# Torpedo-shaped autonomous underwater vehicle for shallow surveys

**Who needs it and why**
- University and coastal-safety groups mapping rip currents and shallow beds.
- Two people work it from a beach or small boat, with no crane.

**What it must do**
- Run for 1 hour at 0.5 to 1 m/s, down to 5 m, in fresh and salt water.
- Carry 0.5 kg of survey instruments.
- Hold a satellite fix and a radio link at the surface.
- Go from a surface fix to ready to dive, or back, within 90 seconds.
- Rise by itself if it stops or loses power.

**Limits**
- Length up to 1,400 mm; up to 450 mm across, everything included.
- Mass up to 11 kg out of the water, lifted by hand.
- A 50 N knock at the tip of any fin or control surface does no damage.
- IP68 at working depth.

**Use and upkeep**
- Recharges within 4 hours without opening the hull.
- Can be made electrically dead from outside, without tools.
- Opens with hand tools at the waterside.

**Must fit**
- The users' lithium charger: 12.6 V, 2 A.
- The users' survey computer: a 65 × 30 mm board, holes at 58 × 23 mm, USB.

**Volume and cost**
- 5 a year.
- A middle-priced product: cost matters, but reliability at sea comes first.

**Maker**
- A small marine-instrument firm with general machining, fabrication, laminating and electronics benches, and outside suppliers for casting, moulding, printing, sheet work and finishing.

**Design reasoning**

## What five metres and eleven kilograms decide

Five metres of water is 0.5 bar. I also want the hull drawn down by 0.25 bar before each run, so that a leak shows on the beach. The hull and its seals therefore see 0.75 bar.

A vehicle that dives must weigh nearly what it displaces, so the mass limit sets the hull's size. A 110 mm hull, 1.3 m long, displaces about 11 litres and weighs about 10 kg before it takes on water. A 125 mm hull of that length would displace about 14 litres and need some 13 kg, which is over the limit.

## A pressure pipe as the skin

The middle is PVC pipe, 110 × 4 mm and 678 mm long. As an endless tube it would buckle at 2E/(1−ν²) × (t/D)³, about 3.4 bar with E at 3 GPa.

- **A dry canister in a flooded fairing** would cost about a fifth of the dry section at the same outside size.
- **A 3 mm aluminium tube** would weigh about 0.6 kg more, taken from the keel weights that keep the boat upright.

Pipe walls vary from 4 to 4.6 mm, so both ends are bored to 102.8 mm for two O-rings each. Six headless M4 screws per joint sit outboard of the seals.

Nose, tail shell and tail cone are sintered PA12. Laminate would suit their curves, but needs a mould for each at five boats a year. Printing also makes the internal shoulders and bosses. The pores of the nose and tail shell are closed with epoxy primer.

## Going down, and coming up unaided

With its ballast in, the boat is trimmed about 1 N (100 mL) light. Planes hold it down and it rises when it stops.

A boat always in that trim would need no ballast. But at the surface its lid (45 mL) and antennas (40 mL) would use up nearly all the buoyancy, and any ripple would cover them. So a bladder in a rigid tank takes 1.02 litres. The gear pump moves 20 mL/s, so filling takes 51 s. The bladder runs empty or pressed full, because a half-full one would let the water shift.

At 0.5 m/s the two sail planes (0.016 m²) see 125 Pa. Holding 1 N needs a lift coefficient of 0.5, or roughly 17° on such short planes. They travel 25°.

Thirteen brass weights of about 249 g hang under the tray, each by one screw and steadied by two rails. There are 17 places, for trim and stability. Thirteen suit fresh water; sea water lifts about 0.28 kg more (11 litres × 0.025 kg), so one more weight goes in, and the trim is to be tested in both. Two weights come out when the payload goes in above them.

## The sail: antennas, plugs and a handle

A flooded box of 2 to 3 mm ABS sheet, 350 mm long, lifts the antennas to 130 mm above the hull's axis. It also covers the ports and serves as the grip. Bonded strips back its walls at the foot, and strips under the lid keep them from folding inward. Square ends suit flat sheet, but cost about 2.5 N of drag at 1 m/s (500 Pa × 0.0049 m², coefficient 1).

A magnet key in the port wall closes a reed switch through the hull. Pulling it out turns every load off, and nothing moves through the hull's wall.

## Steering through a wet tail

Four fins stand in a cross. Each pair shares one servo through a cranked brass yoke that passes round the propeller shaft.

Servos in the flooded cone would each need a rotating seal and a sealed lead. Mine lie dry, and push 3 mm rods through rubber bellows, which have no sliding seal. The bellows are rated for 1 bar against 0.75.

At 1 m/s a stalled fin takes about 8 N (500 Pa × 0.013 m², coefficient 1.2), 37 mm behind its stock:

- Two fins need 2 × 8 × 0.037 = 0.6 N m.
- The bellows add an estimated 20 N × 16 mm = 0.3 N m.
- The servo gives 1 N m rated and 1.7 N m peak.

At 1.4 m/s the fin load is 15 N and the total 1.4 N m, which only the peak covers.

Each stock is 7.94 mm stainless bar in two plastic bushes. A sideways 50 N knock at the tip gives up to 140 MPa at its dowel hole (6.2 N m over 45 mm³), below 316's annealed yield of about 205 MPa. A stop pin in each fin's root meets the cone at 32° or 26°, which ends the swing if a knock drives the servo back.

The sail planes have their own oil-filled servo in the flooded sail, so no linkage crosses the hull there. They need 2 × 4.8 N × 40 mm = 0.4 N m at 1 m/s, against 1 N m. A steel pin in each plane's root runs in a slot of the sail's wall and meets its end at 26°.

## Driving the propeller

An outrunner motor drives directly: 0.026 N m/A × 8 A gives 0.2 N m. A gearbox would add length and noise for torque that isn't needed. An Oldham coupling takes up misalignment. Two ball bearings carry thrust, and two seals rated 3 bar run on a hard-chromed band of the 5 mm shaft.

The acetal bulkhead carries the whole drive. Water pushes it forward with 0.075 MPa × 5,411 mm² = 406 N, or 135 N on each of its three M4 screws.

Dived, with its weight an estimated 10 mm below its buoyancy, 0.2 N m would heel the boat about 11°, so all four fins are canted 0.5° against it at steady speed.

## Power, wires and water

The battery holds 11.1 V × 5 Ah = 55 Wh. An average of 45 W uses 45 Wh in an hour. Three cells match the 12.6 V charger.

Motor, pump and valve wires run along one side of the tray, servo and signal leads along the other, tied to ledges. The sail's leads run forward over the tank and through the open crown of the fore former, which lets them pass as the tube slides on. Silicone hose of 6 mm bore links inlet, valve, pump and bladder, with a clip at every end.

## Making five a year

Plastic sheet is routed or sawn, the motor plate is cut by laser, most round parts are turned, and shaped brackets and hollow fins are sintered, so none of them needs a mould. The fins' cells open at the root, the foremost through the stock's socket, so that powder can be cleared before stock and cover are bonded in. Bought parts include the servos, motor, pump, valve, bladder, seals, bearings, connectors and electronic modules.

## Assembly and service

1. Build the drive on its bulkhead, slide it into the tail from the front, and screw it from behind.
2. Slide the cone with its fins over the shaft. Hold the rod ends through two hatches while their screws go in, then fit the propeller.
3. Build tank, battery and boards on the tray, and hang it from the tail's ring. Two stays and the tank brace it from above.
4. Slide the tube with its sail over the tray, plug in its leads, and close the nose.

To open it, take off the sail's lid, let in air at the relief valve, take out a joint's six screws, and twist a screwdriver in the notches underneath.

## Check against the brief

The model that follows has two trim weights in place of the payload, and a computer with two USB ports.

- **1 hour:** to be tested; 55 Wh against an estimated 45 Wh.
- **0.5 to 1 m/s:** to be tested.
- **5 m and IP68:** to be tested; seals and bellows are rated above 0.75 bar.
- **0.5 kg payload:** met for instruments at least 1.1 times as dense as water (0.5 kg ÷ 0.45 litres). A middle tube 100 mm shorter would leave them only about 150 mL among the weights, and so ask for over three times the density of water. The added length gives 0.45 litres above the tray, clear of the leads (4,700 mm² × 95 mm), with four tapped holes. It also lifts about 0.6 kg (0.95 kg of water less 0.35 kg of pipe, tray and rails). Two weights (498 g) come out for the payload; the trim is to be tested in the pool.
- **Fix and radio at the surface:** to be tested.
- **Surface to dive in 90 s:** met for filling, 51 s at the pump's rated flow; emptying at depth to be tested.
- **Rises without power:** to be tested in the pool. There is no drop weight. If power fails with the bladder full and more than about 100 mL has leaked in, the boat sinks. Question to the buyer: must it also rise with such a leak? That would take an outside weight, dropped when power fails.
- **Size:** met, 1,300 mm long and 380 mm across.
- **Mass:** an estimated 10 kg, or 10.2 kg in sea-water trim, with the ballast pumped out and the sail and tail drained. That is too near 11 kg to pass on an estimate; to be weighed.
- **50 N knock:** the fin stocks hold a sideways one in bending. One from ahead gives about 290 MPa at the dowel hole (6.2 N m over 21 mm³), above the annealed yield, so the stocks are cold-drawn 316 with a certified yield of 450 MPa; to be tested. At a fin's trailing corner, 50 N × 68 mm = 3.4 N m beats the servo and turns the fin to its stop; the servos' gears and the fins' bonds are to be tested. A knock up or down at a sail plane's tip gives about 120 MPa at the pin hole of its shaft (2.5 N m over 20.5 mm³), which is of the same 450 MPa bar. At the sail planes' trailing corners, 50 N × 117 mm = 5.9 N m beats the servo's 1.7 N m and turns the planes to their stops. A stop pin, 27 mm behind the shaft, then takes 219 N (5.9 N m ÷ 0.027 m). That is 22 MPa on the sail's wall (219 N over 4 × 2.5 mm), against about 40 MPa for ABS, and at most about 20 MPa in the pin's solid seat, against about 45 MPa for sintered PA12. This servo's gears are to be tested too.
- **Recharge in 4 hours:** about 3, to be tested (5 Ah ÷ 2 A, plus the taper). The hull stays shut, but the sail's lid comes off to reach the socket.
- **Off from outside:** met for every load, by the key; the charging switch keeps the pack's voltage from the socket.
- **Hand tools:** met for opening; drawing the vacuum again needs a pump.
- **Charger:** met at 12.6 V and 2 A if it starts on a socket that shows no voltage; to be tried with the users' own. A diode in the charging path would make a plain charger stop early, so a reverse-blocking transistor switch does its work (2 A × 0.02 Ω = 0.04 V lost). It also opens when the pack's thermistor reads hot, so the charger needs no sensing wires.
- **Computer:** met if it has two USB host ports, one for the satellite receiver and one for the radio. A computer with only one needs a small USB hub in the payload's room, which isn't in the model yet.
- **Cost:** not costed; parts and labour are to be priced before release.

Surface stability stays open. With the payload in, the metacentric height is an estimated 4.3 mm, so 0.2 N m of motor torque could heel the boat about 28° (0.2 ÷ (98 N × 0.0043 m) = sin 28°). At the motor controller's 12 A limit, 0.3 N m would heel it about 45°. It must pull away gently, so the control software, which isn't in the model, needs a lower current limit at the surface, set from a heel test before release.

design.py (build123d, millimetres) builds the pieces and their assembly, and ends with product, the parts list, where each made piece names the folder of its shop programs. Its other words: bodies: what moves as one, the first standing still; joins: how the copies of a body hold; joints: a tree, each at 0 in the pose drawn; holds_by: the pair that keeps a setting, or hand, or load; flexible: thin and springy; stops: copies that meet at the end of a range; loops: pins that close a linkage; cables: drawn only; order: each copy with the way it comes from, and how far; show: about six seconds of the product at work; comes_out: pulls right out; bends: pressed aside as the other moves; in_place: wound, tied or threaded where it sits; yearly: how many are made in a year; spec: the ratings, loads, sizes and flows of such a product; drives: what moves each axis; tools: tool points with their payload; balances: it walks, flies, swims or balances. Part 1 of 4:

FILE: design.py
"""AUV, Version 1: a torpedo-shaped autonomous underwater vehicle.

Stations (_S) run aft from a mark 100 behind the tip of the nose; heights (_H) are taken from the hull's axis; y is to port.
Nose, tube and tail are dry as far as the bulkhead. The tail cone and the sail flood.
"""

import math

from build123d import *


# Threads and fits
PITCH = {2.5: 0.45, 3: 0.5, 4: 0.7, 5: 0.8, 10: 1.5, 12: 1}
CLEAR = {3: 3.4, 4: 4.5}
SINK = 2.24  # head of a countersunk screw, in diameters
PLAY = 0.2  # between printed or bonded pieces
LEAD_IN = 0.5
MOUTH_W, MOUTH_ANGLE = 0.6, 30  # lead-in for the O-rings at the tube's ends
SHAFT_D, SHAFT_BORE, FLAT_AT = 5, 5.03, 1.9  # propeller shaft: its bore in a hub, and its flat from the axis
STOCK_D, STOCK_BORE, STOCK_FLAT_AT = 7.938, 7.97, 3.2  # fin stocks and cross shaft, of cold-drawn 316 with a certified yield of 450 MPa; the flat is the crank's
BUSH_BORE, BUSH_D, BUSH_L, BUSH_FLANGE_D = 8, 10, 4.5, 15  # flanged bush 8 x 10 x 5.5
STERN_BUSH_D, STERN_BUSH_L, STERN_BUSH_FLANGE_D = 7, 4, 11  # flanged bush 5 x 7 x 5
BUSH_FLANGE_T, BUSH_OVER, END_PLAY = 1, 0.04, 0.5  # a bush is that much over its nominal size, outside and in
INSERT_L, INSERT_SUNK = 4, 0.1

# Hull
HULL_R, HULL_WALL = 55, 4  # PVC pressure pipe 110 x 4
BORE_R = HULL_R - HULL_WALL
SEAM, NOSE_SEAM = 0.5, 0.8  # broken edges at the joints
NOSE_S = -100
NOSE_L, BAND_L, TUBE_L, TAIL_L, CONE_L = 230, 4, 678, 202, 144
TUBE_S = NOSE_S + NOSE_L + BAND_L
TAIL_S = TUBE_S + TUBE_L + BAND_L
CONE_S = TAIL_S + TAIL_L
STERN_S = CONE_S + CONE_L
NOSE_CURVE = [(0, 0), (16, 7), (31, 24), (42, 45), (50, 72), (54, 102), (HULL_R, 135)]  # radius, station
TAIL_CURVE = [(HULL_R, 64), (53, 144), (50.5, 174), (47, TAIL_L)]
CONE_CURVE = [(47, 0), (43.5, 42), (39.5, 82), (34, 104), (24, 120), (12, 132), (7, 139)]

# Joint rings and the tube's ends
SEAL_BORE_R, SEAL_BORE_L = 51.4, 37  # bored, since the pipe's wall is 4 to 4.6 thick
RELIEF_R, RELIEF_L = SEAL_BORE_R + MOUTH_W, 13.5  # wider than the O-rings, which pass the screw holes without touching
PRY_W, PRY_DEEP, PRY_ANGLES = 10, 2.5, (120, 240)  # notches for a screwdriver's blade, underneath
RING_R, LAND_R, LAND_Z = SEAL_BORE_R - 0.1, RELIEF_R - 0.1, 22
RING_BORE_R, RING_RECESS_R, RING_RECESS_Z, SPIGOT_L, BOND_L = 42, 47, (31, 36), 35, 20
BOND_R = BORE_R - 0.1
CORD, GROOVE_W = 3, 4
RING_GROOVES, RING_ROOT_R = (5, 13), SEAL_BORE_R - 2.5  # O-rings 97 x 3, stretched on these roots and squeezed by 16%
JOINT_SCREW_Z, JOINT_INSERT_D, JOINT_INSERT_HOLE = 26, 5, 6
JOINT_ANGLES = range(30, 360, 60)
FORMER_SCREW_R, CROSS_ANGLES = 45.5, (0, 90, 180, 270)
FORE_RING_S, AFT_RING_S = TUBE_S + SPIGOT_L, TUBE_S + TUBE_L - SPIGOT_L

# Bulkhead and its seat
DRY_S, BULKHEAD_T, BULKHEAD_R = 934, 20, 41.4
WET_S = DRY_S + BULKHEAD_T
BULKHEAD_GROOVES, GROOVE_DEEP = (4, 12), 2.4  # O-rings squeezed by 20%; the depth is taken from the seat
SEAT_R, SLEEVE_R, SLEEVE_L = 41.5, 45.5, 24
SHOULDER_R, SHOULDER_T = 38, 5
TRIPOD_ANGLES = (75, 195, 315)
BULKHEAD_SCREW_R, HOUSING_SCREW_R, PILLAR_R = 33, 14, 30
INLET_ANGLE, INLET_R = 135, 30
COUPLING_ROOM_R, COUPLING_ROOM_L, CLIP_ROOM_R = 8, 3, 6.5
PORT_CORD, PORT_SEAT_W, PORT_SEAT_DEEP = 1.5, 1.9, 1.15  # O-ring seat round an M10 or M12 port
SMALL_GROOVE_W = 2

# Tail cone
CONE_WALL, CONE_SPIGOT_R, CONE_SPIGOT_L = 3, 43.3, 16
CONE_SCREW_S, CONE_SCREW_R, CONE_SCREW_HOLE = 1009, 47.6, 3.5
BOSS_R, BOSS_FOOT, BOSS_TOP, BOSS_BLEND = 7.5, 27.5, 57, 0.9
RIB_R, RIB_L = 38, 40  # ring frame that carries the bosses and the stops
DRIVER_D = 9  # holes over the pivot screws
HATCH_S, HATCH_L, HATCH_W, HATCH_ANGLES = 1035, 26, 24, (38, 232)  # flood openings, through which the rod ends are seen and held
CONE_INSERT_D, CONE_INSERT_HOLE = 4, 7

# Fins
RUDDER_S, STERN_PLANE_S = 1027, 1037
FIN_TIP, FIN_ROOT, FIN_SHOULDER = 190, 39, 47.5
FIN_ROOT_CHORD, FIN_TIP_CHORD, FIN_ROOT_LEAD, FIN_TIP_LEAD = 105, 72, 10, 4  # the leading edge stands that far ahead of the stock
FIN_NOSE_R, FIN_TAIL_R, FIN_NOTCH_X = 7, 2.5, -9
FIN_FOOT = BOSS_TOP + BUSH_FLANGE_T + END_PLAY
STOCK_L, NECK_D, NECK_BORE = 100, 6, 6.03
FIN_NOTCH_END = -100  # where the line of the root comes down to FIN_ROOT
# Fins and sail planes are hollow, and the weight so saved lies in the keel. Each cell is straight, and open at the root until its cover is bonded in
SKIN, COVER_T, RIB_GAP, POWDER_D = 1.5, 3, 5, 7
FIN_HOLLOW, FIN_RIBS = (38, 188), [(-10, -10), (-37, -29), (-63, -47)]  # each rib at the root and at the tip, ahead of the stock
SOCKET_BLOCK, FIN_BLOCK_X, FIN_BLOCK_Z = 10, -20, (72, 95)  # solid to each side of a socket, and round the stop pin and the dowel
FIN_CANT = -0.5  # all four the same way round: their rolling moment meets the propeller's at any steady speed
DOWEL_D, DOWEL_L, DOWEL_Z, DOWEL_X, DOWEL_FLOOR = 3, 24, 66, 8, -18  # a dowel along the chord, in reamed holes, sets the cant while the stock's bond cures
RUDDER_STOP, STERN_STOP = 32, 26
STOP_D, STOP_L, STOP_R, STOP_TIP, STOP_FLOOR = 4, 20, 16, 40.8, 40  # a pin in each fin's root runs in a recess of the cone
AXIS_Z = FIN_TIP

# Linkages
ARM = 16  # servo arms, tillers and crank alike
ROD_D, ROD_H, ROD_THREAD_L, ROD_IN, ROD_EDGE = 3, 23, 12, 8, 0.4
BALL_W, ROD_END_L = 6, 21
YOKE_HALF, YOKE_THROAT, YOKE_TOP = 6, 16, BOSS_FOOT - BUSH_FLANGE_T - END_PLAY
YOKE_BOW_Y, YOKE_BOW_X = (8, 13.5), 2
YOKE_PIN_D, YOKE_PIN_Z = 2.5, (YOKE_THROAT + YOKE_TOP) / 2
TILLER_TOP = ROD_H - BALL_W / 2
CRANK_T, CRANK_HUB_R, CRANK_EYE_R = 8, 9.5, 4
RUDDER_SERVO_S, STERN_SERVO_S, SAIL_SERVO_S = 846, 808, 530
NIPPLE_AT = [(ROD_H, ARM), (-ARM, -ROD_H)]  # height, y
NIPPLE_M, NIPPLE_BORE, NIPPLE_STUD, NIPPLE_COLLAR_R, NIPPLE_COLLAR_L = 12, 8.8, BULKHEAD_T, 9, 5
NIPPLE_R, NIPPLE_L, NIPPLE_AF, NIPPLE_FLAT_L, NIPPLE_MOUTH = 5.5, 12, 16, 3.5, 0.3
NIPPLE_PLAIN_L, NIPPLE_RELIEF_D, NIPPLE_RELIEF_L = 2, 12.4, 3.5  # the port is bored out for the nipple's plain shank, so that the collar seats
BELLOWS_L, BELLOWS_WALL, CUFF_L, CUFF_WALL, BEAD_D, BEAD_W = 42, 2.2, 4, 1, 2.7, 2  # the small cuff's bead is clipped into a groove of the rod
BELLOWS_CREST, BELLOWS_ROOTS = 7.5, (3.8, 3.3, 3, 3)  # inside radii of the folds, which buckle at 1.45 bar; 0.75 bar lies on them at 5 m
CUFF_S = WET_S + NIPPLE_COLLAR_L + BELLOWS_L - CUFF_L
BEAD_Z = (CUFF_L - BEAD_W) / 2

# Standard servo: holes 49.5 x 10, 25-tooth spline
SERVO_L, SERVO_W, SERVO_UP, SERVO_DOWN, SERVO_AX = 40.4, 20, 10, 26.7, 10.1
SERVO_EARS, SERVO_EAR_T, SERVO_ARM_TOP, SERVO_LEAD_Z = 54.5, 2.5, 17, -22.7
SERVO_MID = SERVO_AX - SERVO_L / 2
SERVO_HOLES = [(SERVO_MID + x, y) for x in (-24.75, 24.75) for y in (-5, 5)]
SERVO_H = TILLER_TOP - SERVO_ARM_TOP
GROMMET = (4, 6, 4)
SLAB_T, SLAB_W, SLAB_BACK, TAPPING_PILOT = 12, 29, 20, 2.8

# Propeller drive
PILLAR_L, PLATE_T, PLATE_HUB_R, SPOKE_W, FRAME_FOOT_T = 40, 3.04, 17, 12, 4
MOTOR_S, MOTOR_L, MOTOR_SCREW_R, MOTOR_ANGLES = DRY_S - PILLAR_L, 25, 12.5, (45, 135, 225, 315)
PLATE_S = MOTOR_S - PLATE_T
BELL_SCREW_R, STUD_D, STUD_L, STUD_FLAT_AT = 6, 4, 5, 1.6
COUPLING_R, COUPLING_HUB_L, COUPLING_DISC_L, COUPLING_GAP = 6, 5, 5.5, 0.25  # Oldham coupling 12 x 16: the motor's bearings and the shaft's needn't be in line
TENON_W, TENON_H, COUPLING_SCREW_L = 3, 2, 4
COUPLING_S, COUPLING_L = MOTOR_S + MOTOR_L, 2 * (COUPLING_HUB_L + COUPLING_GAP) + COUPLING_DISC_L
SHAFT_S, SHAFT_L, SHAFT_FLAT, SHAFT_EDGE = COUPLING_S + COUPLING_L - COUPLING_HUB_L, 270, (FLAT_AT, 0.8, 8), 0.6
SHAFT_M, SHAFT_THREAD_L, SHAFT_TAPER = 4, 9.5, (257, 259)  # the seals' lips clear the thread, and ride up the taper
SHAFT_TURN = -45  # the coupling's set screws look out between the pillars
BEARING_D, BEARING_W, SEAL_W, SEALS = 16, 5, 7, 2  # bearings 625; pressure seals 5 x 16 x 7, one behind the other, with grease packed between them
SPACER_L, SPACER_BORE, SPACER_RECESS_D, SPACER_RECESS_L = 4, 5.6, 13, 1.5  # it backs the inner seal as far as its lip, and clears the E-clip
CLIP_D, CLIP_T, CLIP_GROOVE_W = 4, 0.7, 0.8  # E-clip DIN 6799
PILOT_R, PILOT_L, PILOT_GROOVE_Z = 11, 8, 3
HOUSING_FLANGE_R, HOUSING_FLANGE_T, HOUSING_R, HOUSING_L, HOUSING_MOUTH_R = 17.5, 4, 10.5, 31, 4
HOUSING_S = WET_S - PILOT_L
HOUSING_BORE_L = 2 * BEARING_W + SPACER_L + SEALS * SEAL_W
CLIP_GROOVES = (HOUSING_S - SHAFT_S - CLIP_GROOVE_W, HOUSING_S - SHAFT_S + 2 * BEARING_W)

# Propeller
PROP_S, HUB_R, HUB_L, PROP_PITCH, BLADES, BLADE_RAKE = 1164.5, 7, 27, 80, 3, 8
BLADE = [(3, 18, 3.4), (11, 27, 3), (18, 35, 2.6), (24, 35, 2.2), (29, 26, 1.9), (32, 14, 1.6), (33, 6, 1.4)]  # radius, chord, thickness
BLADE_EDGE = 1
PIN_D, PIN_BORE, PIN_SINK, PIN_L, DRIVE_PIN_S = 2, 2.03, 2.8, 10, 1167

# Sail
SAIL_S, SAIL_L, SAIL_W, SAIL_TOP = 310, 350, 64, 132
SHEET_T, LID_T, END_T = 2.5, 2, 3
SAIL_IN = SAIL_W / 2 - SHEET_T
SAIL_FOOT = math.sqrt(HULL_R**2 - SAIL_IN**2)
SAIL_BEVEL = 30
WALL_TOP = SAIL_TOP - LID_T
LUG_SIDE, LUG_W, LUG_SCREWS_Y = 12, 40, (-13, 13)
LUG_H = WALL_TOP - LUG_SIDE / 2
# The sail is the grip by which the boat is lifted: each wall stands on a bonded strip, and leans on a strip under the lid
FOOT_STRIP_W, FOOT_STRIP_H, FOOT_STRIP_BEVEL, FOOT_STRIP_L = 9, 54, 27, SAIL_L - 2 * END_T - PLAY
LID_STRIP_W, LID_STRIP_T, LID_STRIP_EDGE, LID_STRIP_L = 4, 5, 1, SAIL_L - 2 * (END_T + LUG_SIDE)
SAIL_HOLE_D, SAIL_FLOODS, SAIL_VENTS = 6, [(-22, 58), (22, 58)], [(-24, WALL_TOP), (24, WALL_TOP)]  # y, height: the vents lie right under the lid
BLOCK_S, BLOCK_L, BLOCK_W, BLOCK_H = 315, 116, 28, 77
DECK_S, DECK_L, DECK_W, DECK_H = 476, 88, 40, 62
PORT_STATIONS = range(325, 422, 24)  # a socket spanner goes over each fitting
PORT_M, PORT_HOLE, PORT_STUD_L = 10, 10.5, 25
PLUG_M, PLUG_FOOT, CONNECTOR_TOP, PLUG_TOP = 12, 9, 17, 29
FLOAT_L, FLOAT_W, FLOAT_T, FLOAT_H = 94, 56, 43, 95.5  # cut to length in the pool
BRACKET_FOOT_T = 4
BRACKET_SCREWS = [(SERVO_MID + x, y) for x in (-36, 36) for y in (-8, 13)]

# Power key, in the sail's port side
KEY_S, KEY_H, KEY_BORE, KEY_L, KEY_HEAD_D, KEY_HEAD_L, KEY_GROOVE_Z = 596, 64, 12, 42, 18, 8, 12
KEY_ROOT_R = KEY_BORE / 2 - 1.25  # its O-ring is squeezed by 17%, and holds it by friction
KEY_SOCKET_D, KEY_SOCKET_L, KEY_SPIGOT_D, KEY_SEAT_D = 18, 24, 15, 15.1
MAGNET_D, MAGNET_L, MAGNET_BORE = 8, 20, 8.1

# Sail planes
PLANE_S, PLANE_H, PLANE_SPAN = 445, 87, 66
PLANE_Y = SAIL_W / 2 + BUSH_FLANGE_T + END_PLAY
PLANE_ROOT, PLANE_TIP = (63, -85), (-23, -117)  # leading and trailing edge, ahead of the shaft
PLANE_ROOT_R, PLANE_TIP_R = (7, 3.5), (4, 3)
PLANE_LAND = 0.8  # the flare ends in a square land, since a feather edge doesn't sinter
PLANE_FLARE = [(PLANE_LAND, 2.2), (1.5, 1.5), (4, 0.5), (8, 0)]  # span, swell
CROSS_SHAFT_L, TONGUE_T, PLANE_PIN_Y = 124, 5, 50
PLANE_HOLLOW, PLANE_RIBS = (COVER_T, 64), [(32, 32), (-28, -43), (-46, -67), (-64, -91)]
PLANE_STOP, PLANE_STOP_R, PLANE_STOP_L, PLANE_STOP_OUT, PLANE_STOP_SEAT = 26, 27, 24, 4.5, (10, 8, 18)  # a pin in each plane's root runs in a slot of the sail's wall

# Equipment tray
FORMER_R, FORMER_T, CROWN_GAP = 50, 6, 32  # they pass the pipe's smallest bore, 100.8
WINDOW_R, MIDDLE_WINDOW_R, WINDOW_TOP, LIMBER_R, LIMBER_ANGLES = 41, 45.5, 36, 4, (160, 200)
FORMER_STATIONS = (172, 624, AFT_RING_S - FORMER_T)
TRAY_S, TRAY_T, TRAY_W, TRAY_UNDER = -64, FORMER_T, 66, -22
TRAY_H, TRAY_L = TRAY_UNDER + TRAY_T, AFT_RING_S - TRAY_S
TRAY_TIP_W, TRAY_TAPER_L, TRAY_NOTCH = 28, 50, (14, 25)
WING_S, WING_L, WING_Y = 256, 336, 43  # ledges for the cables, beside the payload and the tank
PAYLOAD_S, PAYLOAD_TAPS = 280, [(s, y) for s in (245, 315) for y in (-26, 26)]  # the instruments' room, between control board and tank
TIE_STATIONS, TIE_Y, TIE_W, TIE_T, BUNDLE_H = (294, 384, 474, 564), 35.6, 2.5, 1, 6.4
RAIL_D, RAIL_HOLE, RAIL_Y, RAIL_H = 7.938, 8.1, 24, -32
RAIL_S = FORMER_STATIONS[0] + FORMER_T
RAIL_L = FORMER_STATIONS[2] - RAIL_S
STAY_D, STAY_Y, STAY_H = 6.35, 12, 43.5  # with the tank they are the tray's upper chord, when it hangs from the tail
STAY_S = FORMER_STATIONS[1] + FORMER_T
STAY_L = FORMER_STATIONS[2] - STAY_S
POST_L = 8  # hexagon posts, under the board and over the weights
WEIGHT_R, WEIGHT_W, WEIGHT_T, WEIGHT_TOP, WEIGHT_SEAT = 49.5, 78, 27.3, -28, TRAY_UNDER - POST_L
WEIGHT_SLOT_W, WEIGHT_SLOT_DEEP, WEIGHT_GRIP, WEIGHT_COUNTERBORE = 8.4, 8.2, 11, 7
WEIGHT_PLACES = [*range(209, 602, 28), 665, 693]
WEIGHT_STATIONS = [*WEIGHT_PLACES[:10], *WEIGHT_PLACES[11:14]]  # for fresh water, without payload; for sea water one more fills the gap, and the last moves aft by a place
BATTERY_S, BATTERY_L, BATTERY_W, BATTERY_T = -30, 140, 45, 26
CLAMP_WALL, CLAMP_FOOT_T, CLAMP_ROOM = 2.5, 4, 1
PAD_T, PAD_GAP = 3, 2  # foam, squeezed by a third
CLAMP_H = TRAY_H + BATTERY_T + PAD_GAP + CLAMP_WALL
CLAMP_SCREWS = [(s, y) for s in (5, 85) for y in (-29, 29)]
COMPUTER_S, COMPUTER_POST = 15, 5
COMPUTER_HOLES = [(x, y) for x in (-29, 29) for y in (-11.5, 11.5)]  # Raspberry Pi Zero pattern, 58 x 23
REGULATOR_S, REGULATOR_Y = 75, 12
COMPASS_S, COMPASS_HOLES = -48, [(0, -9.5), (0, 9.5)]
BOARD_S, BOARD_L, BOARD_W, BOARD_T, BOARD_R = 174, 112, 60, 1.6, 2
BOARD_HOLES = [(x, y) for x in (-52, 52) for y in (-26, 26)]
BOARD_TOP = TRAY_H + POST_L + BOARD_T
SOCKETS = {
    "battery": (41, -20), "motor supply": (-41, -20), "regulator in": (-29, -19), "regulator out": (16, 25.5),
    "leak": (-42.5, 25.5), "motor signal": (-32, 25.5), "rudder": (-20.5, 25.5), "stern planes": (-9, 25.5), "sail planes": (2.5, 25.5),
    "depth": (30, 25.5), "reed": (42.5, 25.5), "compass": (51, 12), "computer": (51, -3), "valve": (-51, 9), "pump": (-51, -2),
    "charge": (41, -7), "full": (-27, 15), "thermistor": (51, -16), "nose leak": (42.5, 17.5),
}
ESC_S, ESC_Y, ESC_L, ESC_T, ESC_HOLES = 733, -19, 40, 14, [(-24, 0), (24, 0)]

# The boat runs with its bladder empty, or pressed full against the tank, so that the water cannot shift. Full, it is still
# 1 N light, at any depth that it works in: the planes hold it down, and it floats up whenever it stops or loses its power.
# Ballast system
WATER_Y = INLET_R * math.sin(math.radians(INLET_ANGLE))
INLET_H, WATER_H = INLET_R * math.cos(math.radians(INLET_ANGLE)), -8
HOSE_D, HOSE_BORE, BARB_L, WATERWAY = 9, 6, 13, 4
INLET_STUD_L, STRAINER_D, STRAINER_L = 28, 14, 24
TANK_S, TANK_W, TANK_T, TANK_WALL, CAP_T, BLADDER_FILM = 341, 90, 56, 2.5, 3, 0.4
TANK_L, TANK_H, TANK_TOP = FORMER_STATIONS[1] - TANK_S, TRAY_H + TANK_T / 2, TRAY_H + TANK_T
TANK_LUG_R, TANK_LUG_L, TANK_FOOT_T, TANK_VENT_D, TANK_VENTS = 4, 8, 4, 3, range(30, 231, 50)
TANK_SCREWS, CAP_SCREWS = [(637, -10), (637, 2)], [(333.5, -12), (333.5, 12)]
BAG_NECK_S, BAG_NECK_R, SPOUT_H, SPOUT_R, FULL_SWITCH_L = 628, 3.5, 28, 7, 20
LEAK_H, NOSE_PROBE_S, BILGE_PROBE_S, BILGE_PROBE_L, BILGE_PROBE_ARC = -44, 36, 856, 20, 14  # nose, tube and tail have a probe each: the rings part their bilges
PUMP_S, PUMP_L, PUMP_H, PUMP_HOLES = 671, 28, -2, [(-19, -28), (19, -28)]
VALVE_S, VALVE_L, VALVE_HOLES = 727, 24, [(-7, -17), (7, -17)]
FOOT_T = 2
TRAY_TAPS = [
    *CLAMP_SCREWS, *TANK_SCREWS, *CAP_SCREWS, *[(s, 0) for s in WEIGHT_PLACES],
    *[(s - x, y0 + y) for s, y0, holes in (
        (COMPASS_S, 0, COMPASS_HOLES), (BOARD_S, 0, BOARD_HOLES), (PUMP_S, WATER_Y, PUMP_HOLES), (VALVE_S, WATER_Y, VALVE_HOLES), (ESC_S, ESC_Y, ESC_HOLES),
    ) for x, y in holes],
]

UP = (Align.CENTER, Align.CENTER, Align.MIN)
DOWN = (Align.CENTER, Align.CENTER, Align.MAX)
AFT, FORE, FLIP = Rot(0, -90, 0), Rot(0, 90, 0), Rot(180, 0, 0)  # z aft and x up; z forward; z down
ACROSS = Plane((0, 0, 0), x_dir=(-1, 0, 0), z_dir=(0, -1, 0)).location  # z to starboard and y down


def polar(r, angles):
    return [(r * math.cos(math.radians(a)), r * math.sin(math.radians(a))) for a in angles]


def outward(angle, r, z):
    """On a round piece: a place at radius r whose z points away from the axis."""
    return Rot(0, 0, angle) * Pos(r, 0, z) * Rot(0, 90, 0)


def half_section(points):
    """A closed outline of (radius, z), to be revolved."""
    with BuildSketch(Plane.XZ) as section:
        with BuildLine():
            Polyline(*points, close=True)
        make_face()
    return section.sketch


def with_grooves(r, root, starts, width):
    return [p for z in starts for p in ((r, z), (root, z), (root, z + width), (r, z + width))]


def drill_depth(m, depth):
    return depth + 2 * PITCH[m]


def drilled(d, depth):
    """What a blind drilled hole takes away, from z = 0 down."""
    with BuildPart() as hole:
        revolve(half_section([(0, 0), (d / 2, 0), (d / 2, -depth), (0, -depth - 0.3 * d)]), Axis.Z)
    return hole.part


def tapped(m, depth):
    with BuildPart() as hole:
        add(drilled(m - PITCH[m], drill_depth(m, depth)))
        Cylinder(m / 2, depth, align=DOWN)
    return hole.part


def foil(plane, lead, trail, nose_r, tail_r):
    """A fin's section: a round leading and trailing edge, joined by straight flanks."""
    a, b = lead - nose_r, trail + tail_r
    sin = (nose_r - tail_r) / (a - b)
    cos = math.sqrt(1 - sin**2)
    nose, tail = (a - nose_r * sin, nose_r * cos), (b - tail_r * sin, tail_r * cos)
    with BuildSketch(plane) as section:
        with BuildLine():
            ThreePointArc((nose[0], -nose[1]), (lead, 0), nose)
            Line(nose, tail)
            ThreePointArc(tail, (trail, 0), (tail[0], -tail[1]))
            Line((tail[0], -tail[1]), (nose[0], -nose[1]))
        make_face()
    return section.sketch


def mouth(d):
    """What the lead-in of a bore takes away, from z = 0 down."""
    with BuildPart() as cut:
        Cone(d / 2, d / 2 + LEAD_IN, LEAD_IN, align=DOWN)
    return cut.part


def bar_outline(d, length, edge=LEAD_IN):
    return [(d / 2 - edge, 0), (d / 2, edge), (d / 2, length - edge), (d / 2 - edge, length)]


def bar_section(outline):
    return half_section([(0, outline[0][1]), *outline, (0, outline[-1][1])])


# ---------------------------------------------------------------- Hull

def make_nose_shell():
    inner_r = BOND_R + PLAY
    inner = [(r * inner_r / HULL_R, HULL_WALL + z * (1 - HULL_WALL / NOSE_CURVE[-1][1])) for r, z in NOSE_CURVE]
    with BuildPart() as shell:
        with BuildSketch(Plane.XZ):
            with BuildLine():
                Spline(*NOSE_CURVE, tangents=[(1, 0), (0, 1)], tangent_scalars=[1, 1])
                Polyline(NOSE_CURVE[-1], (HULL_R, NOSE_L - NOSE_SEAM), (HULL_R - NOSE_SEAM, NOSE_L), (inner_r + LEAD_IN, NOSE_L), (inner_r, NOSE_L - LEAD_IN), inner[-1])
                Spline(*inner, tangents=[(1, 0), (0, 1)], tangent_scalars=[1, 1])
                Line(inner[0], NOSE_CURVE[0])
            make_face()
        revolve(axis=Axis.Z)
    return shell.part


TUBE_SCREWS_Z = (SPIGOT_L - JOINT_SCREW_Z, TUBE_L - SPIGOT_L + JOINT_SCREW_Z)
MOUTH_L = MOUTH_W / math.tan(math.radians(MOUTH_ANGLE))


def make_middle_tube():
    end = [(HULL_R, SEAM), (HULL_R - SEAM, 0), (RELIEF_R + MOUTH_W, 0), (RELIEF_R, MOUTH_L), (RELIEF_R, RELIEF_L),
           (SEAL_BORE_R, RELIEF_L + MOUTH_L), (SEAL_BORE_R, SEAL_BORE_L), (BORE_R, SEAL_BORE_L)]
    with BuildPart() as tube:
        revolve(half_section([*end, *[(r, TUBE_L - z) for r, z in end[::-1]]]), Axis.Z)
        with Locations(*[outward(a, HULL_R, z) for a in PRY_ANGLES for z in (0, TUBE_L)]):
            Box(2 * PRY_DEEP, PRY_W, 2 * HULL_WALL, mode=Mode.SUBTRACT)
        with Locations(*[outward(a, HULL_R, z) for a in JOINT_ANGLES for z in TUBE_SCREWS_Z]):  # headless screws with painted ends stand flush in these, as shear pins
            Hole(CLEAR[4] / 2, HULL_WALL + 1)
        with Locations(*[outward(0, HULL_R, s - TUBE_S) for s in PORT_STATIONS]):  # under the sail
            Hole(PORT_HOLE / 2, HULL_WALL + 1)
    return tube.part


RING_L = SPIGOT_L + BAND_L + BOND_L
RING_OUTSIDE = [
    (RING_R - 0.8, 0), (RING_R, 2), (RING_R, LAND_Z), (LAND_R, LAND_Z + MOUTH_L), (LAND_R, SPIGOT_L), (HULL_R, SPIGOT_L),
    (HULL_R, SPIGOT_L + BAND_L), (BOND_R, SPIGOT_L + BAND_L), (BOND_R, RING_L - 1), (BOND_R - LEAD_IN, RING_L),
]
RING_INSIDE = [(RING_BORE_R + LEAD_IN, 0), (RING_BORE_R, LEAD_IN), *zip((RING_BORE_R, RING_RECESS_R), RING_RECESS_Z), (RING_RECESS_R, RING_L)]
FORMER_TAP = 11


def make_joint_ring():
    grooves = with_grooves(RING_R, RING_ROOT_R, RING_GROOVES, GROOVE_W)
    with BuildPart() as ring:
        revolve(half_section([*RING_OUTSIDE[:2], *grooves, *RING_OUTSIDE[2:], *RING_INSIDE[::-1]]), Axis.Z)
        with Locations(*[outward(a, LAND_R, JOINT_SCREW_Z) for a in JOINT_ANGLES]):  # for the inserts: blind, and outboard of the seals
            add(drilled(JOINT_INSERT_D, JOINT_INSERT_HOLE), mode=Mode.SUBTRACT)
        with Locations(*[Pos(*p) * FLIP for p in polar(FORMER_SCREW_R, CROSS_ANGLES)]):
            add(tapped(3, FORMER_TAP), mode=Mode.SUBTRACT)
    return ring.part


def rim(piece, z):
    """The widest round edge at that place on the axis."""
    return piece.edges().filter_by(GeomType.CIRCLE).filter_by_position(Axis.Z, z - 0.01, z + 0.01).sort_by(SortBy.RADIUS)[-1]


def make_tail_shell():
    wet, inner_r, seat_r, socket_r = WET_S - TAIL_S, BOND_R + PLAY, SLEEVE_R + PLAY, CONE_SPIGOT_R + PLAY
    inside = [
        (socket_r + LEAD_IN, TAIL_L), (socket_r, TAIL_L - LEAD_IN), (socket_r, TAIL_L - CONE_SPIGOT_L - 1), (47, 172), (49, wet + SHOULDER_T),
        (SHOULDER_R, wet + SHOULDER_T), (SHOULDER_R, wet), (seat_r, wet), (seat_r, wet - SLEEVE_L + 2),
        (50.5, wet - SLEEVE_L - 8), (inner_r, TAIL_CURVE[0][1]), (inner_r, LEAD_IN), (inner_r + LEAD_IN, 0),
    ]
    with BuildPart() as shell:
        with BuildSketch(Plane.XZ):
            with BuildLine():
                Spline(*TAIL_CURVE, tangents=[(0, 1), (-0.11, 1)])
                Polyline(TAIL_CURVE[-1], *inside, (HULL_R, 0), TAIL_CURVE[0])
            make_face()
        revolve(axis=Axis.Z)
        chamfer([rim(shell, z) for z in (0, TAIL_L)], SEAM)
        with BuildSketch(Plane.XY.offset(wet)):  # lugs for the bulkhead's screws
            with PolarLocations(BULKHEAD_SCREW_R + 4, len(TRIPOD_ANGLES), TRIPOD_ANGLES[0]):
                SlotCenterToCenter(8, 11)
            with Locations(*polar(BULKHEAD_SCREW_R, TRIPOD_ANGLES)):
                Circle(CLEAR[4] / 2, mode=Mode.SUBTRACT)
        extrude(amount=SHOULDER_T)
        with Locations(*[outward(a, CONE_SCREW_R + 1, CONE_SCREW_S - TAIL_S) for a in CROSS_ANGLES]):  # headless screws with painted ends stand flush in these
            Hole(CONE_SCREW_HOLE / 2, 6)
        with Locations(outward(180, HULL_R, wet + 10)):  # drain
            Hole(3, 8)
        with Locations(outward(30, HULL_R, wet + 10)):  # vent
            Hole(1.5, 8)
    return shell.part


SLEEVE_OUTSIDE = bar_outline(2 * SLEEVE_R, SLEEVE_L)
SLEEVE_INSIDE = [(SEAT_R + 1, 0), (SEAT_R, 3), (SEAT_R, SLEEVE_L)]


def make_seal_sleeve():
    with BuildPart() as sleeve:
        revolve(half_section([*SLEEVE_OUTSIDE, *SLEEVE_INSIDE[::-1]]), Axis.Z)
    return sleeve.part


STOCK_PLACES = [(0, RUDDER_S), (180, RUDDER_S), (90, STERN_PLANE_S), (270, STERN_PLANE_S)]  # angle from the top toward port, station
BOSS_ENDS = [(BOSS_FOOT, FLIP), (BOSS_TOP, Rot())]
STOPS = (RUDDER_STOP, RUDDER_STOP, STERN_STOP, STERN_STOP)


def stop_recess(stop, r=STOP_R):
    """What the recess for a fin's stop pin takes away; the stock is on the z axis, and -x is aft."""
    half = stop - math.degrees(PLAY / r)
    with BuildPart() as cut:
        with BuildSketch():
            with BuildLine(mode=Mode.PRIVATE) as way:
                CenterArc((0, 0), r, 180 - half, 2 * half)
            SlotArc(way.wire(), STOP_D + 2 * PLAY)
        extrude(amount=HULL_R - STOP_FLOOR)
    return cut.part


def make_tail_cone():
    tip_r, spigot_in = CONE_CURVE[-1][0], CONE_SPIGOT_R - CONE_WALL
    inner = [(40.5, 42), (36.5, 81), (31, 102), (21.5, 117), (SHAFT_D / 2 + 0.5, 130)]
    with BuildPart() as cone:
        with BuildSketch(Plane.XZ):
            with BuildLine():
                Spline(*CONE_CURVE, tangents=[(-0.1, 1), (-0.25, 1)])
                Polyline(CONE_CURVE[-1], (tip_r, CONE_L), (STERN_BUSH_D / 2, CONE_L), (STERN_BUSH_D / 2, CONE_L - 7), (inner[-1][0], CONE_L - 7), inner[-1])
                Spline(*inner)
                Polyline(inner[0], (RIB_R, RIB_L), (RIB_R, 0), (spigot_in, -3), (spigot_in, -CONE_SPIGOT_L), (CONE_SPIGOT_R - LEAD_IN, -CONE_SPIGOT_L),
                         (CONE_SPIGOT_R, 1 - CONE_SPIGOT_L), (CONE_SPIGOT_R, 0), CONE_CURVE[0])
            make_face()
        revolve(axis=Axis.Z)
        chamfer(rim(cone, 0), SEAM)
        bosses = [outward(a, BOSS_FOOT, s - CONE_S) for a, s in STOCK_PLACES]
        with Locations(*bosses):
            Cylinder(BOSS_R, BOSS_TOP - BOSS_FOOT, align=UP)
        fillet([e for e in cone.edges(Select.NEW) if math.hypot(e.center().X, e.center().Y) > CONE_SPIGOT_R], BOSS_BLEND)
        for (a, s), stop in zip(STOCK_PLACES, STOPS):
            with Locations(outward(a, STOP_FLOOR, s - CONE_S)):
                add(stop_recess(stop), mode=Mode.SUBTRACT)
        with Locations(*bosses):
            Cylinder(BUSH_D / 2, BOSS_TOP - BOSS_FOOT, align=UP, mode=Mode.SUBTRACT)  # takes a bush at each end
        with Locations(*[outward(a, r, s - CONE_S) * way for a, s in STOCK_PLACES for r, way in BOSS_ENDS]):
            add(mouth(BUSH_D), mode=Mode.SUBTRACT)
        with Locations((0, 0, CONE_L)):
            add(mouth(STERN_BUSH_D), mode=Mode.SUBTRACT)
        with Locations(*[outward(a, CONE_SPIGOT_R - 1, CONE_SCREW_S - CONE_S) for a in CROSS_ANGLES]):  # bosses for the inserts
            Cylinder(4.5, 5, align=DOWN)
        with Locations(*[outward(a, CONE_SPIGOT_R, CONE_SCREW_S - CONE_S) for a in CROSS_ANGLES]):
            Hole(CONE_INSERT_D / 2, CONE_INSERT_HOLE)
        with Locations(Pos(ROD_H, ARM, RUDDER_S - CONE_S) * Rot(0, 90, 0), Pos(-ARM, -ROD_H, STERN_PLANE_S - CONE_S) * Rot(90, 0, 0)):
            Cylinder(DRIVER_D / 2, HULL_R, align=UP, mode=Mode.SUBTRACT)
        with BuildSketch(*[outward(a, BOSS_FOOT, HATCH_S - CONE_S) for a in HATCH_ANGLES]):
            RectangleRounded(HATCH_L, HATCH_W, 4)
        extrude(amount=HULL_R - BOSS_FOOT, mode=Mode.SUBTRACT)
    return cone.part


# ---------------------------------------------------------------- Fins and their linkages

STOCK_END = YOKE_THROAT + STOCK_L


def fin_sizes(z):
    """Leading edge, trailing edge and their radii, that far from the hull's axis."""
    share = (z - FIN_ROOT) / (FIN_TIP - FIN_ROOT)
    lead = FIN_ROOT_LEAD + share * (FIN_TIP_LEAD - FIN_ROOT_LEAD)
    return lead, lead - FIN_ROOT_CHORD - share * (FIN_TIP_CHORD - FIN_ROOT_CHORD), FIN_NOSE_R, FIN_TAIL_R


def fin_root(x):
    """How far the fin's root is from the hull's axis, behind the notch."""
    return FIN_SHOULDER + (FIN_ROOT - FIN_SHOULDER) * (x - FIN_NOTCH_X) / (FIN_NOTCH_END - FIN_NOTCH_X)


def inside_skin(sizes, z, play=0):
    lead, trail, nose_r, tail_r = sizes(z)
    inset = SKIN + play
    return foil(Plane.XY.offset(z), lead - SKIN - inset, trail + inset, nose_r - inset, tail_r - inset)


def cells(sizes, ends, ribs, root, block):
    """The air in a fin or a sail plane. The ribs carry the cover, and stop short of the tip: air that is blown into one cell sweeps the powder out of the next."""
    top = ends[1] - RIB_GAP
    with BuildPart() as air:
        loft([inside_skin(sizes, z) for z in ends], ruled=True)
        with BuildSketch(Plane.XZ):
            Polygon(*block, align=None)
            for x0, x1 in ribs:
                Polygon(*[(x, root(x) + COVER_T) for x in (x0, x0 + SKIN)], (x1 + SKIN, top), (x1, top), align=None)
        extrude(amount=FIN_NOSE_R, both=True, mode=Mode.SUBTRACT)
    return air.part


DOWEL_MOUTH = Rot(0, 0, -FIN_CANT) * outward(0, FIN_ROOT_LEAD, DOWEL_Z)
DOWEL_DEEP = FIN_ROOT_LEAD - DOWEL_FLOOR


def make_fin():
    # z runs out from the hull's axis, along the stock
    block_top = STOCK_END + RIB_GAP
    block = [(FIN_BLOCK_X, 0), (SOCKET_BLOCK, 0), (SOCKET_BLOCK, block_top), (-SOCKET_BLOCK, block_top), (-SOCKET_BLOCK, FIN_BLOCK_Z[1]), (FIN_BLOCK_X, FIN_BLOCK_Z[0])]
    with BuildPart() as fin:
        loft([foil(Plane.XY.offset(z), *fin_sizes(z)) for z in (FIN_ROOT, FIN_TIP)], ruled=True)
        fillet(fin.edges().group_by(Axis.Z)[-1], 2)
        with BuildSketch(Plane.XZ):  # the root follows the cone, and steps up over the boss
            Polygon((12, 0), (12, FIN_FOOT), (FIN_NOTCH_X, FIN_FOOT), (FIN_NOTCH_X, FIN_SHOULDER), (FIN_NOTCH_END, FIN_ROOT), (FIN_NOTCH_END, 0), align=None)
        extrude(amount=10, both=True, mode=Mode.SUBTRACT)
        with Locations(Plane((FIN_ROOT_LEAD, 0, FIN_ROOT), z_dir=(FIN_TIP_LEAD - FIN_ROOT_LEAD, 0, FIN_TIP - FIN_ROOT))):  # seam along the leading edge
            Cylinder(0.6, FIN_TIP, align=UP, mode=Mode.SUBTRACT)
        Cylinder((STOCK_D + PLAY) / 2, STOCK_END + PLAY, align=UP, mode=Mode.SUBTRACT)  # socket for the stock
        with Locations(DOWEL_MOUTH):
            add(drilled(DOWEL_D, DOWEL_DEEP), mode=Mode.SUBTRACT)
        with Locations(*polar(STOP_R, [180 - FIN_CANT])):  # the stop pin is bonded in
            Cylinder((STOP_D + PLAY) / 2, STOP_TIP + STOP_L, align=UP, mode=Mode.SUBTRACT)
        add(cells(fin_sizes, FIN_HOLLOW, FIN_RIBS, fin_root, block), mode=Mode.SUBTRACT)
        Cylinder(POWDER_D / 2, block_top + RIB_GAP, align=UP, mode=Mode.SUBTRACT)  # in line with the foremost cell; the bonded stock shuts it
    return fin.part


def make_fin_cover():
    # It lies flush in the fin's root, on the ends of the ribs
    ends = (FIN_NOTCH_END, FIN_BLOCK_X - PLAY / 2)
    with BuildPart() as cover:
        loft([inside_skin(fin_sizes, z, PLAY / 2) for z in FIN_HOLLOW], ruled=True)
        with BuildSketch(Plane.XZ):
            Polygon(*[(x, fin_root(x)) for x in ends], *[(x, fin_root(x) + COVER_T) for x in ends[::-1]], align=None)
        extrude(amount=FIN_NOSE_R, both=True, mode=Mode.INTERSECT)
    return cover.part


def flat(height, start, end):
    """What a flat on the +x side of a shaft takes away."""
    with BuildPart() as cut:
        with Locations((height + 1, 0, (start + end) / 2)):
            Box(2, STOCK_D, end - start)
    return cut.part


NECK_L = YOKE_TOP - YOKE_THROAT
STOCK_NECK = [(NECK_D / 2 - LEAD_IN, 0), (NECK_D / 2, LEAD_IN), (NECK_D / 2, NECK_L), (STOCK_D / 2 - 0.3, NECK_L), (STOCK_D / 2, NECK_L + 0.3)]
STOCK_DOWEL_Z = DOWEL_Z - YOKE_THROAT


def make_fin_stock():
    # Two bushes take a knock on the fin, so the neck and its cross pin carry torque only
    with BuildPart() as stock:
        revolve(bar_section([*STOCK_NECK, *bar_outline(STOCK_D, STOCK_L)[2:]]), Axis.Z)
        with Locations(outward(0, 0, NECK_L / 2)):
            Hole(YOKE_PIN_D / 2, NECK_D)
        with Locations(outward(0, 0, STOCK_DOWEL_Z)):  # parallel to the neck's hole
            Hole(DOWEL_D / 2, STOCK_D)
    return stock.part


YOKE_ROUND = 2.1
YOKE_OUTLINE = [  # y, z: two hubs, the bow that passes the propeller shaft, and the tiller
    (-YOKE_HALF, -YOKE_TOP), (YOKE_HALF, -YOKE_TOP), (YOKE_BOW_Y[1], -YOKE_PIN_Z), (YOKE_BOW_Y[1], YOKE_THROAT), (ARM + 4, YOKE_THROAT), (ARM + 4, TILLER_TOP),
    (YOKE_HALF, TILLER_TOP), (YOKE_HALF, YOKE_TOP), (-YOKE_HALF, YOKE_TOP), (-YOKE_HALF, YOKE_THROAT), (YOKE_BOW_Y[0], YOKE_THROAT),
    (YOKE_BOW_Y[0], -YOKE_THROAT), (-YOKE_HALF, -YOKE_THROAT),
]
YOKE_CORNERS = [YOKE_OUTLINE[k] for k in (3, 6, 10, 11)]


def make_yoke():
    with BuildPart() as yoke:
        with BuildSketch(Plane.YZ) as outline:
            Polygon(*YOKE_OUTLINE, align=None)
            fillet([v for v in outline.vertices() if any(math.dist((v.X, v.Y), c) < 0.01 for c in YOKE_CORNERS)], YOKE_ROUND)
        extrude(amount=YOKE_HALF, both=True)
        with Locations((YOKE_BOW_X, 0, 0)):  # the bow is thinned, so that the two yokes pass each other
            Box(2 * YOKE_HALF, 4 * ARM, 2 * YOKE_THROAT, align=(Align.MAX, Align.CENTER, Align.CENTER), mode=Mode.SUBTRACT)
        Hole(NECK_BORE / 2, 2 * YOKE_TOP)
        with Locations(Pos(0, 0, YOKE_TOP), FLIP * Pos(0, 0, YOKE_TOP)):
            add(mouth(NECK_BORE), mode=Mode.SUBTRACT)
        with Locations(*[Pos(0, 0, z) * Rot(0, 90, 0) for z in (-YOKE_PIN_Z, YOKE_PIN_Z)]):  # spring pins, through hub and neck
            Hole(YOKE_PIN_D / 2, 2 * YOKE_HALF)
        with Locations((0, ARM, TILLER_TOP)):
            Hole(1.5, TILLER_TOP - YOKE_THROAT)
    return yoke.part


ROD_START = ROD_END_L - ROD_IN
RUDDER_ROD_L = RUDDER_S - RUDDER_SERVO_S - 2 * ROD_START
STERN_ROD_L = STERN_PLANE_S - STERN_SERVO_S - 2 * ROD_START
RUDDER_ROD_GROOVE, STERN_ROD_GROOVE = (CUFF_S + BEAD_Z - s - ROD_START for s in (RUDDER_SERVO_S, STERN_SERVO_S))


def pushrod(length, groove):
    outline = bar_outline(ROD_D, length, ROD_EDGE)  # M3 at both ends
    with BuildPart() as rod:
        revolve(bar_section([*outline[:2], *with_grooves(ROD_D / 2, BEAD_D / 2, [groove], BEAD_W), *outline[2:]]), Axis.Z)
    return rod.part


def make_rudder_pushrod():
    return pushrod(RUDDER_ROD_L, RUDDER_ROD_GROOVE)


def make_stern_pushrod():
    return pushrod(STERN_ROD_L, STERN_ROD_GROOVE)


NIPPLE_STUD_OUTLINE = [(NIPPLE_M / 2 - 0.7, -NIPPLE_STUD), (NIPPLE_M / 2, 0.7 - NIPPLE_STUD), (NIPPLE_M / 2, 0), (NIPPLE_COLLAR_R, 0)]
NIPPLE_TAIL_OUTLINE = [(NIPPLE_COLLAR_R, NIPPLE_COLLAR_L), (NIPPLE_R, NIPPLE_COLLAR_L), (NIPPLE_R, NIPPLE_L - 1), (NIPPLE_R - 0.4, NIPPLE_L)]


def make_nipple():
    with BuildPart() as nipple:
        revolve(bar_section([*NIPPLE_STUD_OUTLINE, *NIPPLE_TAIL_OUTLINE]), Axis.Z)
        with Locations((0, 0, NIPPLE_L)):  # its mouth is broken, to spare the bellows
            CounterSinkHole(NIPPLE_BORE / 2, NIPPLE_BORE / 2 + NIPPLE_MOUTH, counter_sink_angle=90)
        with Locations((0, 0, NIPPLE_COLLAR_L)):  # spanner flats
            with PolarLocations(NIPPLE_AF / 2 + 1, 2):
                Box(2, NIPPLE_AF, NIPPLE_FLAT_L, align=DOWN, mode=Mode.SUBTRACT)
    return nipple.part


def servo_slab(fore, aft, side):
    """The plate that a servo's ears lie on, in the servo's own frame. It has a wall on one side only: the servo slides in from the other, lead and all."""
    with BuildPart() as slab:
        with BuildSketch():
            with Locations(((fore + aft) / 2, side * (SLAB_BACK - SLAB_W / 2) / 2)):
                Rectangle(fore - aft, SLAB_BACK + SLAB_W / 2)
            with Locations((SERVO_MID, -side * SLAB_W / 2)):
                Rectangle(SERVO_L + 3 * PLAY, SERVO_W + 3 * PLAY + SLAB_W, mode=Mode.SUBTRACT)
            with Locations(*SERVO_HOLES):
                Circle(TAPPING_PILOT / 2, mode=Mode.SUBTRACT)
        extrude(amount=-SLAB_T)
    return slab.part

def make_servo_frame():
    web = (RUDDER_SERVO_S + STERN_SERVO_S) / 2
    half = (RUDDER_SERVO_S - STERN_SERVO_S) / 2
    with BuildPart() as frame:
        with BuildSketch(Plane.YZ):
            with PolarLocations(0, 2, 0, 180):
                SlotCenterToCenter(2 * PILLAR_R, SPOKE_W)
            with Locations(*polar(PILLAR_R, CROSS_ANGLES)):
                Circle(CLEAR[4] / 2, mode=Mode.SUBTRACT)
        extrude(amount=FRAME_FOOT_T)
        with Locations((PLATE_S - RUDDER_SERVO_S, 0, SERVO_H)):
            add(servo_slab(half, RUDDER_SERVO_S - PLATE_S + FRAME_FOOT_T, -1))
        with Locations(Pos(PLATE_S - STERN_SERVO_S, 0, 0) * ACROSS * Pos(0, 0, SERVO_H)):
            add(servo_slab(half, SERVO_MID - SERVO_EARS / 2 - 2, -1))
        with BuildSketch(Plane.YZ.offset(PLATE_S - web)):
            RectangleRounded(SLAB_W, SLAB_W, 5)
        extrude(amount=1.5, both=True)
    return frame.part


# ---------------------------------------------------------------- Bulkhead and propeller drive

BULKHEAD_OUTSIDE = [(BULKHEAD_R - LEAD_IN, 0), (BULKHEAD_R, LEAD_IN), (BULKHEAD_R, BULKHEAD_T - 1.5), (BULKHEAD_R - 0.6, BULKHEAD_T)]
BULKHEAD_DRY_BORE = [(COUPLING_ROOM_R, 0), (COUPLING_ROOM_R, COUPLING_ROOM_L), (CLIP_ROOM_R, COUPLING_ROOM_L)]
BULKHEAD_WET_BORE = [(CLIP_ROOM_R, BULKHEAD_T - PILOT_L), (PILOT_R, BULKHEAD_T - PILOT_L), (PILOT_R, BULKHEAD_T - 1), (PILOT_R + 0.4, BULKHEAD_T)]
INLET_AT = (INLET_H, WATER_Y)
PILLAR_TAP, BULKHEAD_TAP, HOUSING_TAP = 9.5, 9.5, 7.5


def make_bulkhead():
    grooves = with_grooves(BULKHEAD_R, SEAT_R - GROOVE_DEEP, BULKHEAD_GROOVES, GROOVE_W)
    with BuildPart() as bulkhead:
        revolve(half_section([*BULKHEAD_OUTSIDE[:2], *grooves, *BULKHEAD_OUTSIDE[2:], *BULKHEAD_WET_BORE[::-1], *BULKHEAD_DRY_BORE[::-1]]), Axis.Z)
        with Locations((0, 0, BULKHEAD_T)):  # wet face
            with Locations(*NIPPLE_AT):
                CounterBoreHole(NIPPLE_M / 2, NIPPLE_M / 2 + PORT_SEAT_W, PORT_SEAT_DEEP)
                Hole(NIPPLE_RELIEF_D / 2, NIPPLE_RELIEF_L)
            with Locations(*polar(BULKHEAD_SCREW_R, TRIPOD_ANGLES)):
                add(tapped(4, BULKHEAD_TAP), mode=Mode.SUBTRACT)
            with Locations(*polar(HOUSING_SCREW_R, TRIPOD_ANGLES)):
                add(tapped(3, HOUSING_TAP), mode=Mode.SUBTRACT)
        with Locations(Pos(*INLET_AT) * FLIP):  # dry face
            CounterBoreHole(PORT_M / 2, PORT_M / 2 + PORT_SEAT_W, PORT_SEAT_DEEP)
        with Locations(*[Pos(*p) * FLIP for p in polar(PILLAR_R, CROSS_ANGLES)]):
            add(tapped(4, PILLAR_TAP), mode=Mode.SUBTRACT)
    return bulkhead.part


PILOT_ROOT_R = PILOT_R - PORT_SEAT_DEEP
HOUSING_FRONT = [(PILOT_R - 0.5, 0), (PILOT_R - 0.05, 1), (PILOT_R - 0.05, PILOT_L), (HOUSING_FLANGE_R, PILOT_L)]
HOUSING_BACK = [(HOUSING_FLANGE_R, PILOT_L + HOUSING_FLANGE_T), (HOUSING_R, PILOT_L + HOUSING_FLANGE_T), (HOUSING_R, HOUSING_L - 1), (HOUSING_R - 1, HOUSING_L)]
HOUSING_BORE = [(BEARING_D / 2 + 0.4, 0), (BEARING_D / 2, 1), (BEARING_D / 2, HOUSING_BORE_L), (HOUSING_MOUTH_R, HOUSING_BORE_L)]


def make_seal_housing():
    groove = with_grooves(HOUSING_FRONT[1][0], PILOT_ROOT_R, [PILOT_GROOVE_Z], SMALL_GROOVE_W)
    with BuildPart() as housing:
        revolve(half_section([*HOUSING_FRONT[:2], *groove, *HOUSING_FRONT[2:], *HOUSING_BACK, (HOUSING_MOUTH_R, HOUSING_L), *HOUSING_BORE[::-1]]), Axis.Z)
        with Locations(*[(*p, PILOT_L + HOUSING_FLANGE_T) for p in polar(HOUSING_SCREW_R, TRIPOD_ANGLES)]):
            Hole(CLEAR[3] / 2, HOUSING_FLANGE_T)
    return housing.part


SPACER_D = BEARING_D - 0.1


def make_seal_spacer():
    with BuildPart() as spacer:
        Cylinder(SPACER_D / 2, SPACER_L, align=UP)
        with Locations(FLIP):
            CounterBoreHole(SPACER_BORE / 2, SPACER_RECESS_D / 2, SPACER_RECESS_L)
    return spacer.part


SHAFT_END = [(SHAFT_D / 2, SHAFT_TAPER[0]), (SHAFT_M / 2, SHAFT_TAPER[1]), *bar_outline(SHAFT_M, SHAFT_L, SHAFT_EDGE)[2:]]


def make_propeller_shaft():
    # The seals run on a band of hard chrome
    with BuildPart() as shaft:
        revolve(bar_section([*bar_outline(SHAFT_D, SHAFT_L, SHAFT_EDGE)[:2], *with_grooves(SHAFT_D / 2, CLIP_D / 2, CLIP_GROOVES, CLIP_GROOVE_W), *SHAFT_END]), Axis.Z)
        add(flat(*SHAFT_FLAT), mode=Mode.SUBTRACT)
        with Locations(*[outward(a, SHAFT_D / 2, DRIVE_PIN_S - SHAFT_S) for a in (0, 180)]):  # sunk on both sides, so that it spares the seals' lips
            CounterSinkHole(PIN_BORE / 2, PIN_SINK / 2, SHAFT_D / 2, 90)
    return shaft.part


def make_motor_plate():
    with BuildPart() as plate:
        with BuildSketch():
            Circle(PLATE_HUB_R)
            with PolarLocations(0, 2, 0, 180):
                SlotCenterToCenter(2 * PILLAR_R, SPOKE_W)
            Circle(5, mode=Mode.SUBTRACT)
            with Locations(*polar(MOTOR_SCREW_R, MOTOR_ANGLES)):
                Circle(CLEAR[3] / 2, mode=Mode.SUBTRACT)
            with Locations(*polar(PILLAR_R, CROSS_ANGLES)):
                Circle(CLEAR[4] / 2, mode=Mode.SUBTRACT)
        extrude(amount=PLATE_T)
    return plate.part


def make_propeller():
    def section(r, chord, thick):
        z = HUB_L / 2 + r * math.tan(math.radians(BLADE_RAKE))
        return foil(Plane((r, 0, z), x_dir=(0, -2 * math.pi * r, -PROP_PITCH), z_dir=(1, 0, 0)), chord / 2, -chord / 2, thick / 2, BLADE_EDGE / 2)

    with BuildPart() as blade:
        loft([section(*row) for row in BLADE])
    with BuildPart() as propeller:
        Cylinder(HUB_R, HUB_L, align=UP)
        fillet(propeller.edges().group_by(Axis.Z)[-1], 2)
        with PolarLocations(0, BLADES):
            add(blade.part)
        Hole((SHAFT_M + PLAY) / 2)
        Cylinder((SHAFT_D + PLAY) / 2, SHAFT_S + SHAFT_TAPER[1] - PROP_S, align=UP, mode=Mode.SUBTRACT)
        Box(PIN_L + 3 * PLAY, PIN_D + 2 * PLAY, DRIVE_PIN_S - PROP_S + PIN_D / 2, rotation=(0, 0, SHAFT_TURN), align=UP, mode=Mode.SUBTRACT)  # blind slot, which shuts the drive pin in
    return propeller.part


# ---------------------------------------------------------------- Sail

BEVEL_DROP = SHEET_T * math.tan(math.radians(SAIL_BEVEL))


def sail_side(hand):
    """x along the hull, y the height, z inward from the outer face. The foot is bevelled to lie on the tube."""
    with BuildPart() as side:
        with BuildSketch(Plane.YZ):
            Polygon((SAIL_FOOT - BEVEL_DROP, 0), (WALL_TOP, 0), (WALL_TOP, SHEET_T), (SAIL_FOOT, SHEET_T), align=None)
        extrude(amount=SAIL_L / 2, both=True)
        with Locations((hand * SIDE_BUSH_X, PLANE_H)):
            Hole(BUSH_D / 2)
        with Locations(Pos(hand * SIDE_BUSH_X, PLANE_H, -1) * Rot(0, 0, 90 - 90 * hand)):  # slot for the plane's stop pin, aft of the shaft
            add(stop_recess(PLANE_STOP, PLANE_STOP_R), mode=Mode.SUBTRACT)
    return side.part


SIDE_BUSH_X = SAIL_S + SAIL_L / 2 - PLANE_S
KEY_AT = (SAIL_S + SAIL_L / 2 - KEY_S, KEY_H)


def make_port_sail_side():
    with BuildPart() as side:
        add(sail_side(1))
        with Locations(KEY_AT):
            Hole(KEY_SEAT_D / 2)
    return side.part


def make_starboard_sail_side():
    return sail_side(-1)


def make_sail_end():
    # x across, y the height, z outward
    with BuildPart() as end:
        with BuildSketch():
            Rectangle(2 * SAIL_IN, WALL_TOP, align=(Align.CENTER, Align.MIN))
            Circle(HULL_R, mode=Mode.SUBTRACT)
            with Locations(*SAIL_FLOODS, *SAIL_VENTS):
                Circle(SAIL_HOLE_D / 2, mode=Mode.SUBTRACT)
        extrude(amount=END_T)
        with Locations(*[(y, LUG_H, END_T) for y in LUG_SCREWS_Y]):
            CounterSinkHole(CLEAR[3] / 2, SINK * 1.5, counter_sink_angle=90)
    return end.part


def make_sail_lid():
    with BuildPart() as lid:
        Box(SAIL_L, SAIL_W, LID_T, align=UP)
        chamfer(lid.edges().group_by(Axis.Z)[-1], LEAD_IN)
    return lid.part


def make_lid_lug():
    with BuildPart() as lug:
        Box(LUG_SIDE, LUG_W, LUG_SIDE)
        with Locations(*[Pos(0, y, 0) * Rot(0, 90, 0) for y in LUG_SCREWS_Y]):
            Hole(1.5)
    return lug.part


def strip(outline, length):
    with BuildPart() as bar:
        with BuildSketch(Plane.YZ):
            Polygon(*outline, align=None)
        extrude(amount=length / 2, both=True)
    return bar.part


# Sections of the strips: y outward from the face that meets the wall, z from the top. The foot strip's bevel is a tangent of the tube
FOOT_STRIP = [(0, 0), (-FOOT_STRIP_W, 0), *[
    (y, (HULL_R - (SAIL_IN + y) * math.sin(math.radians(FOOT_STRIP_BEVEL))) / math.cos(math.radians(FOOT_STRIP_BEVEL)) - FOOT_STRIP_H) for y in (-FOOT_STRIP_W, 0)]]
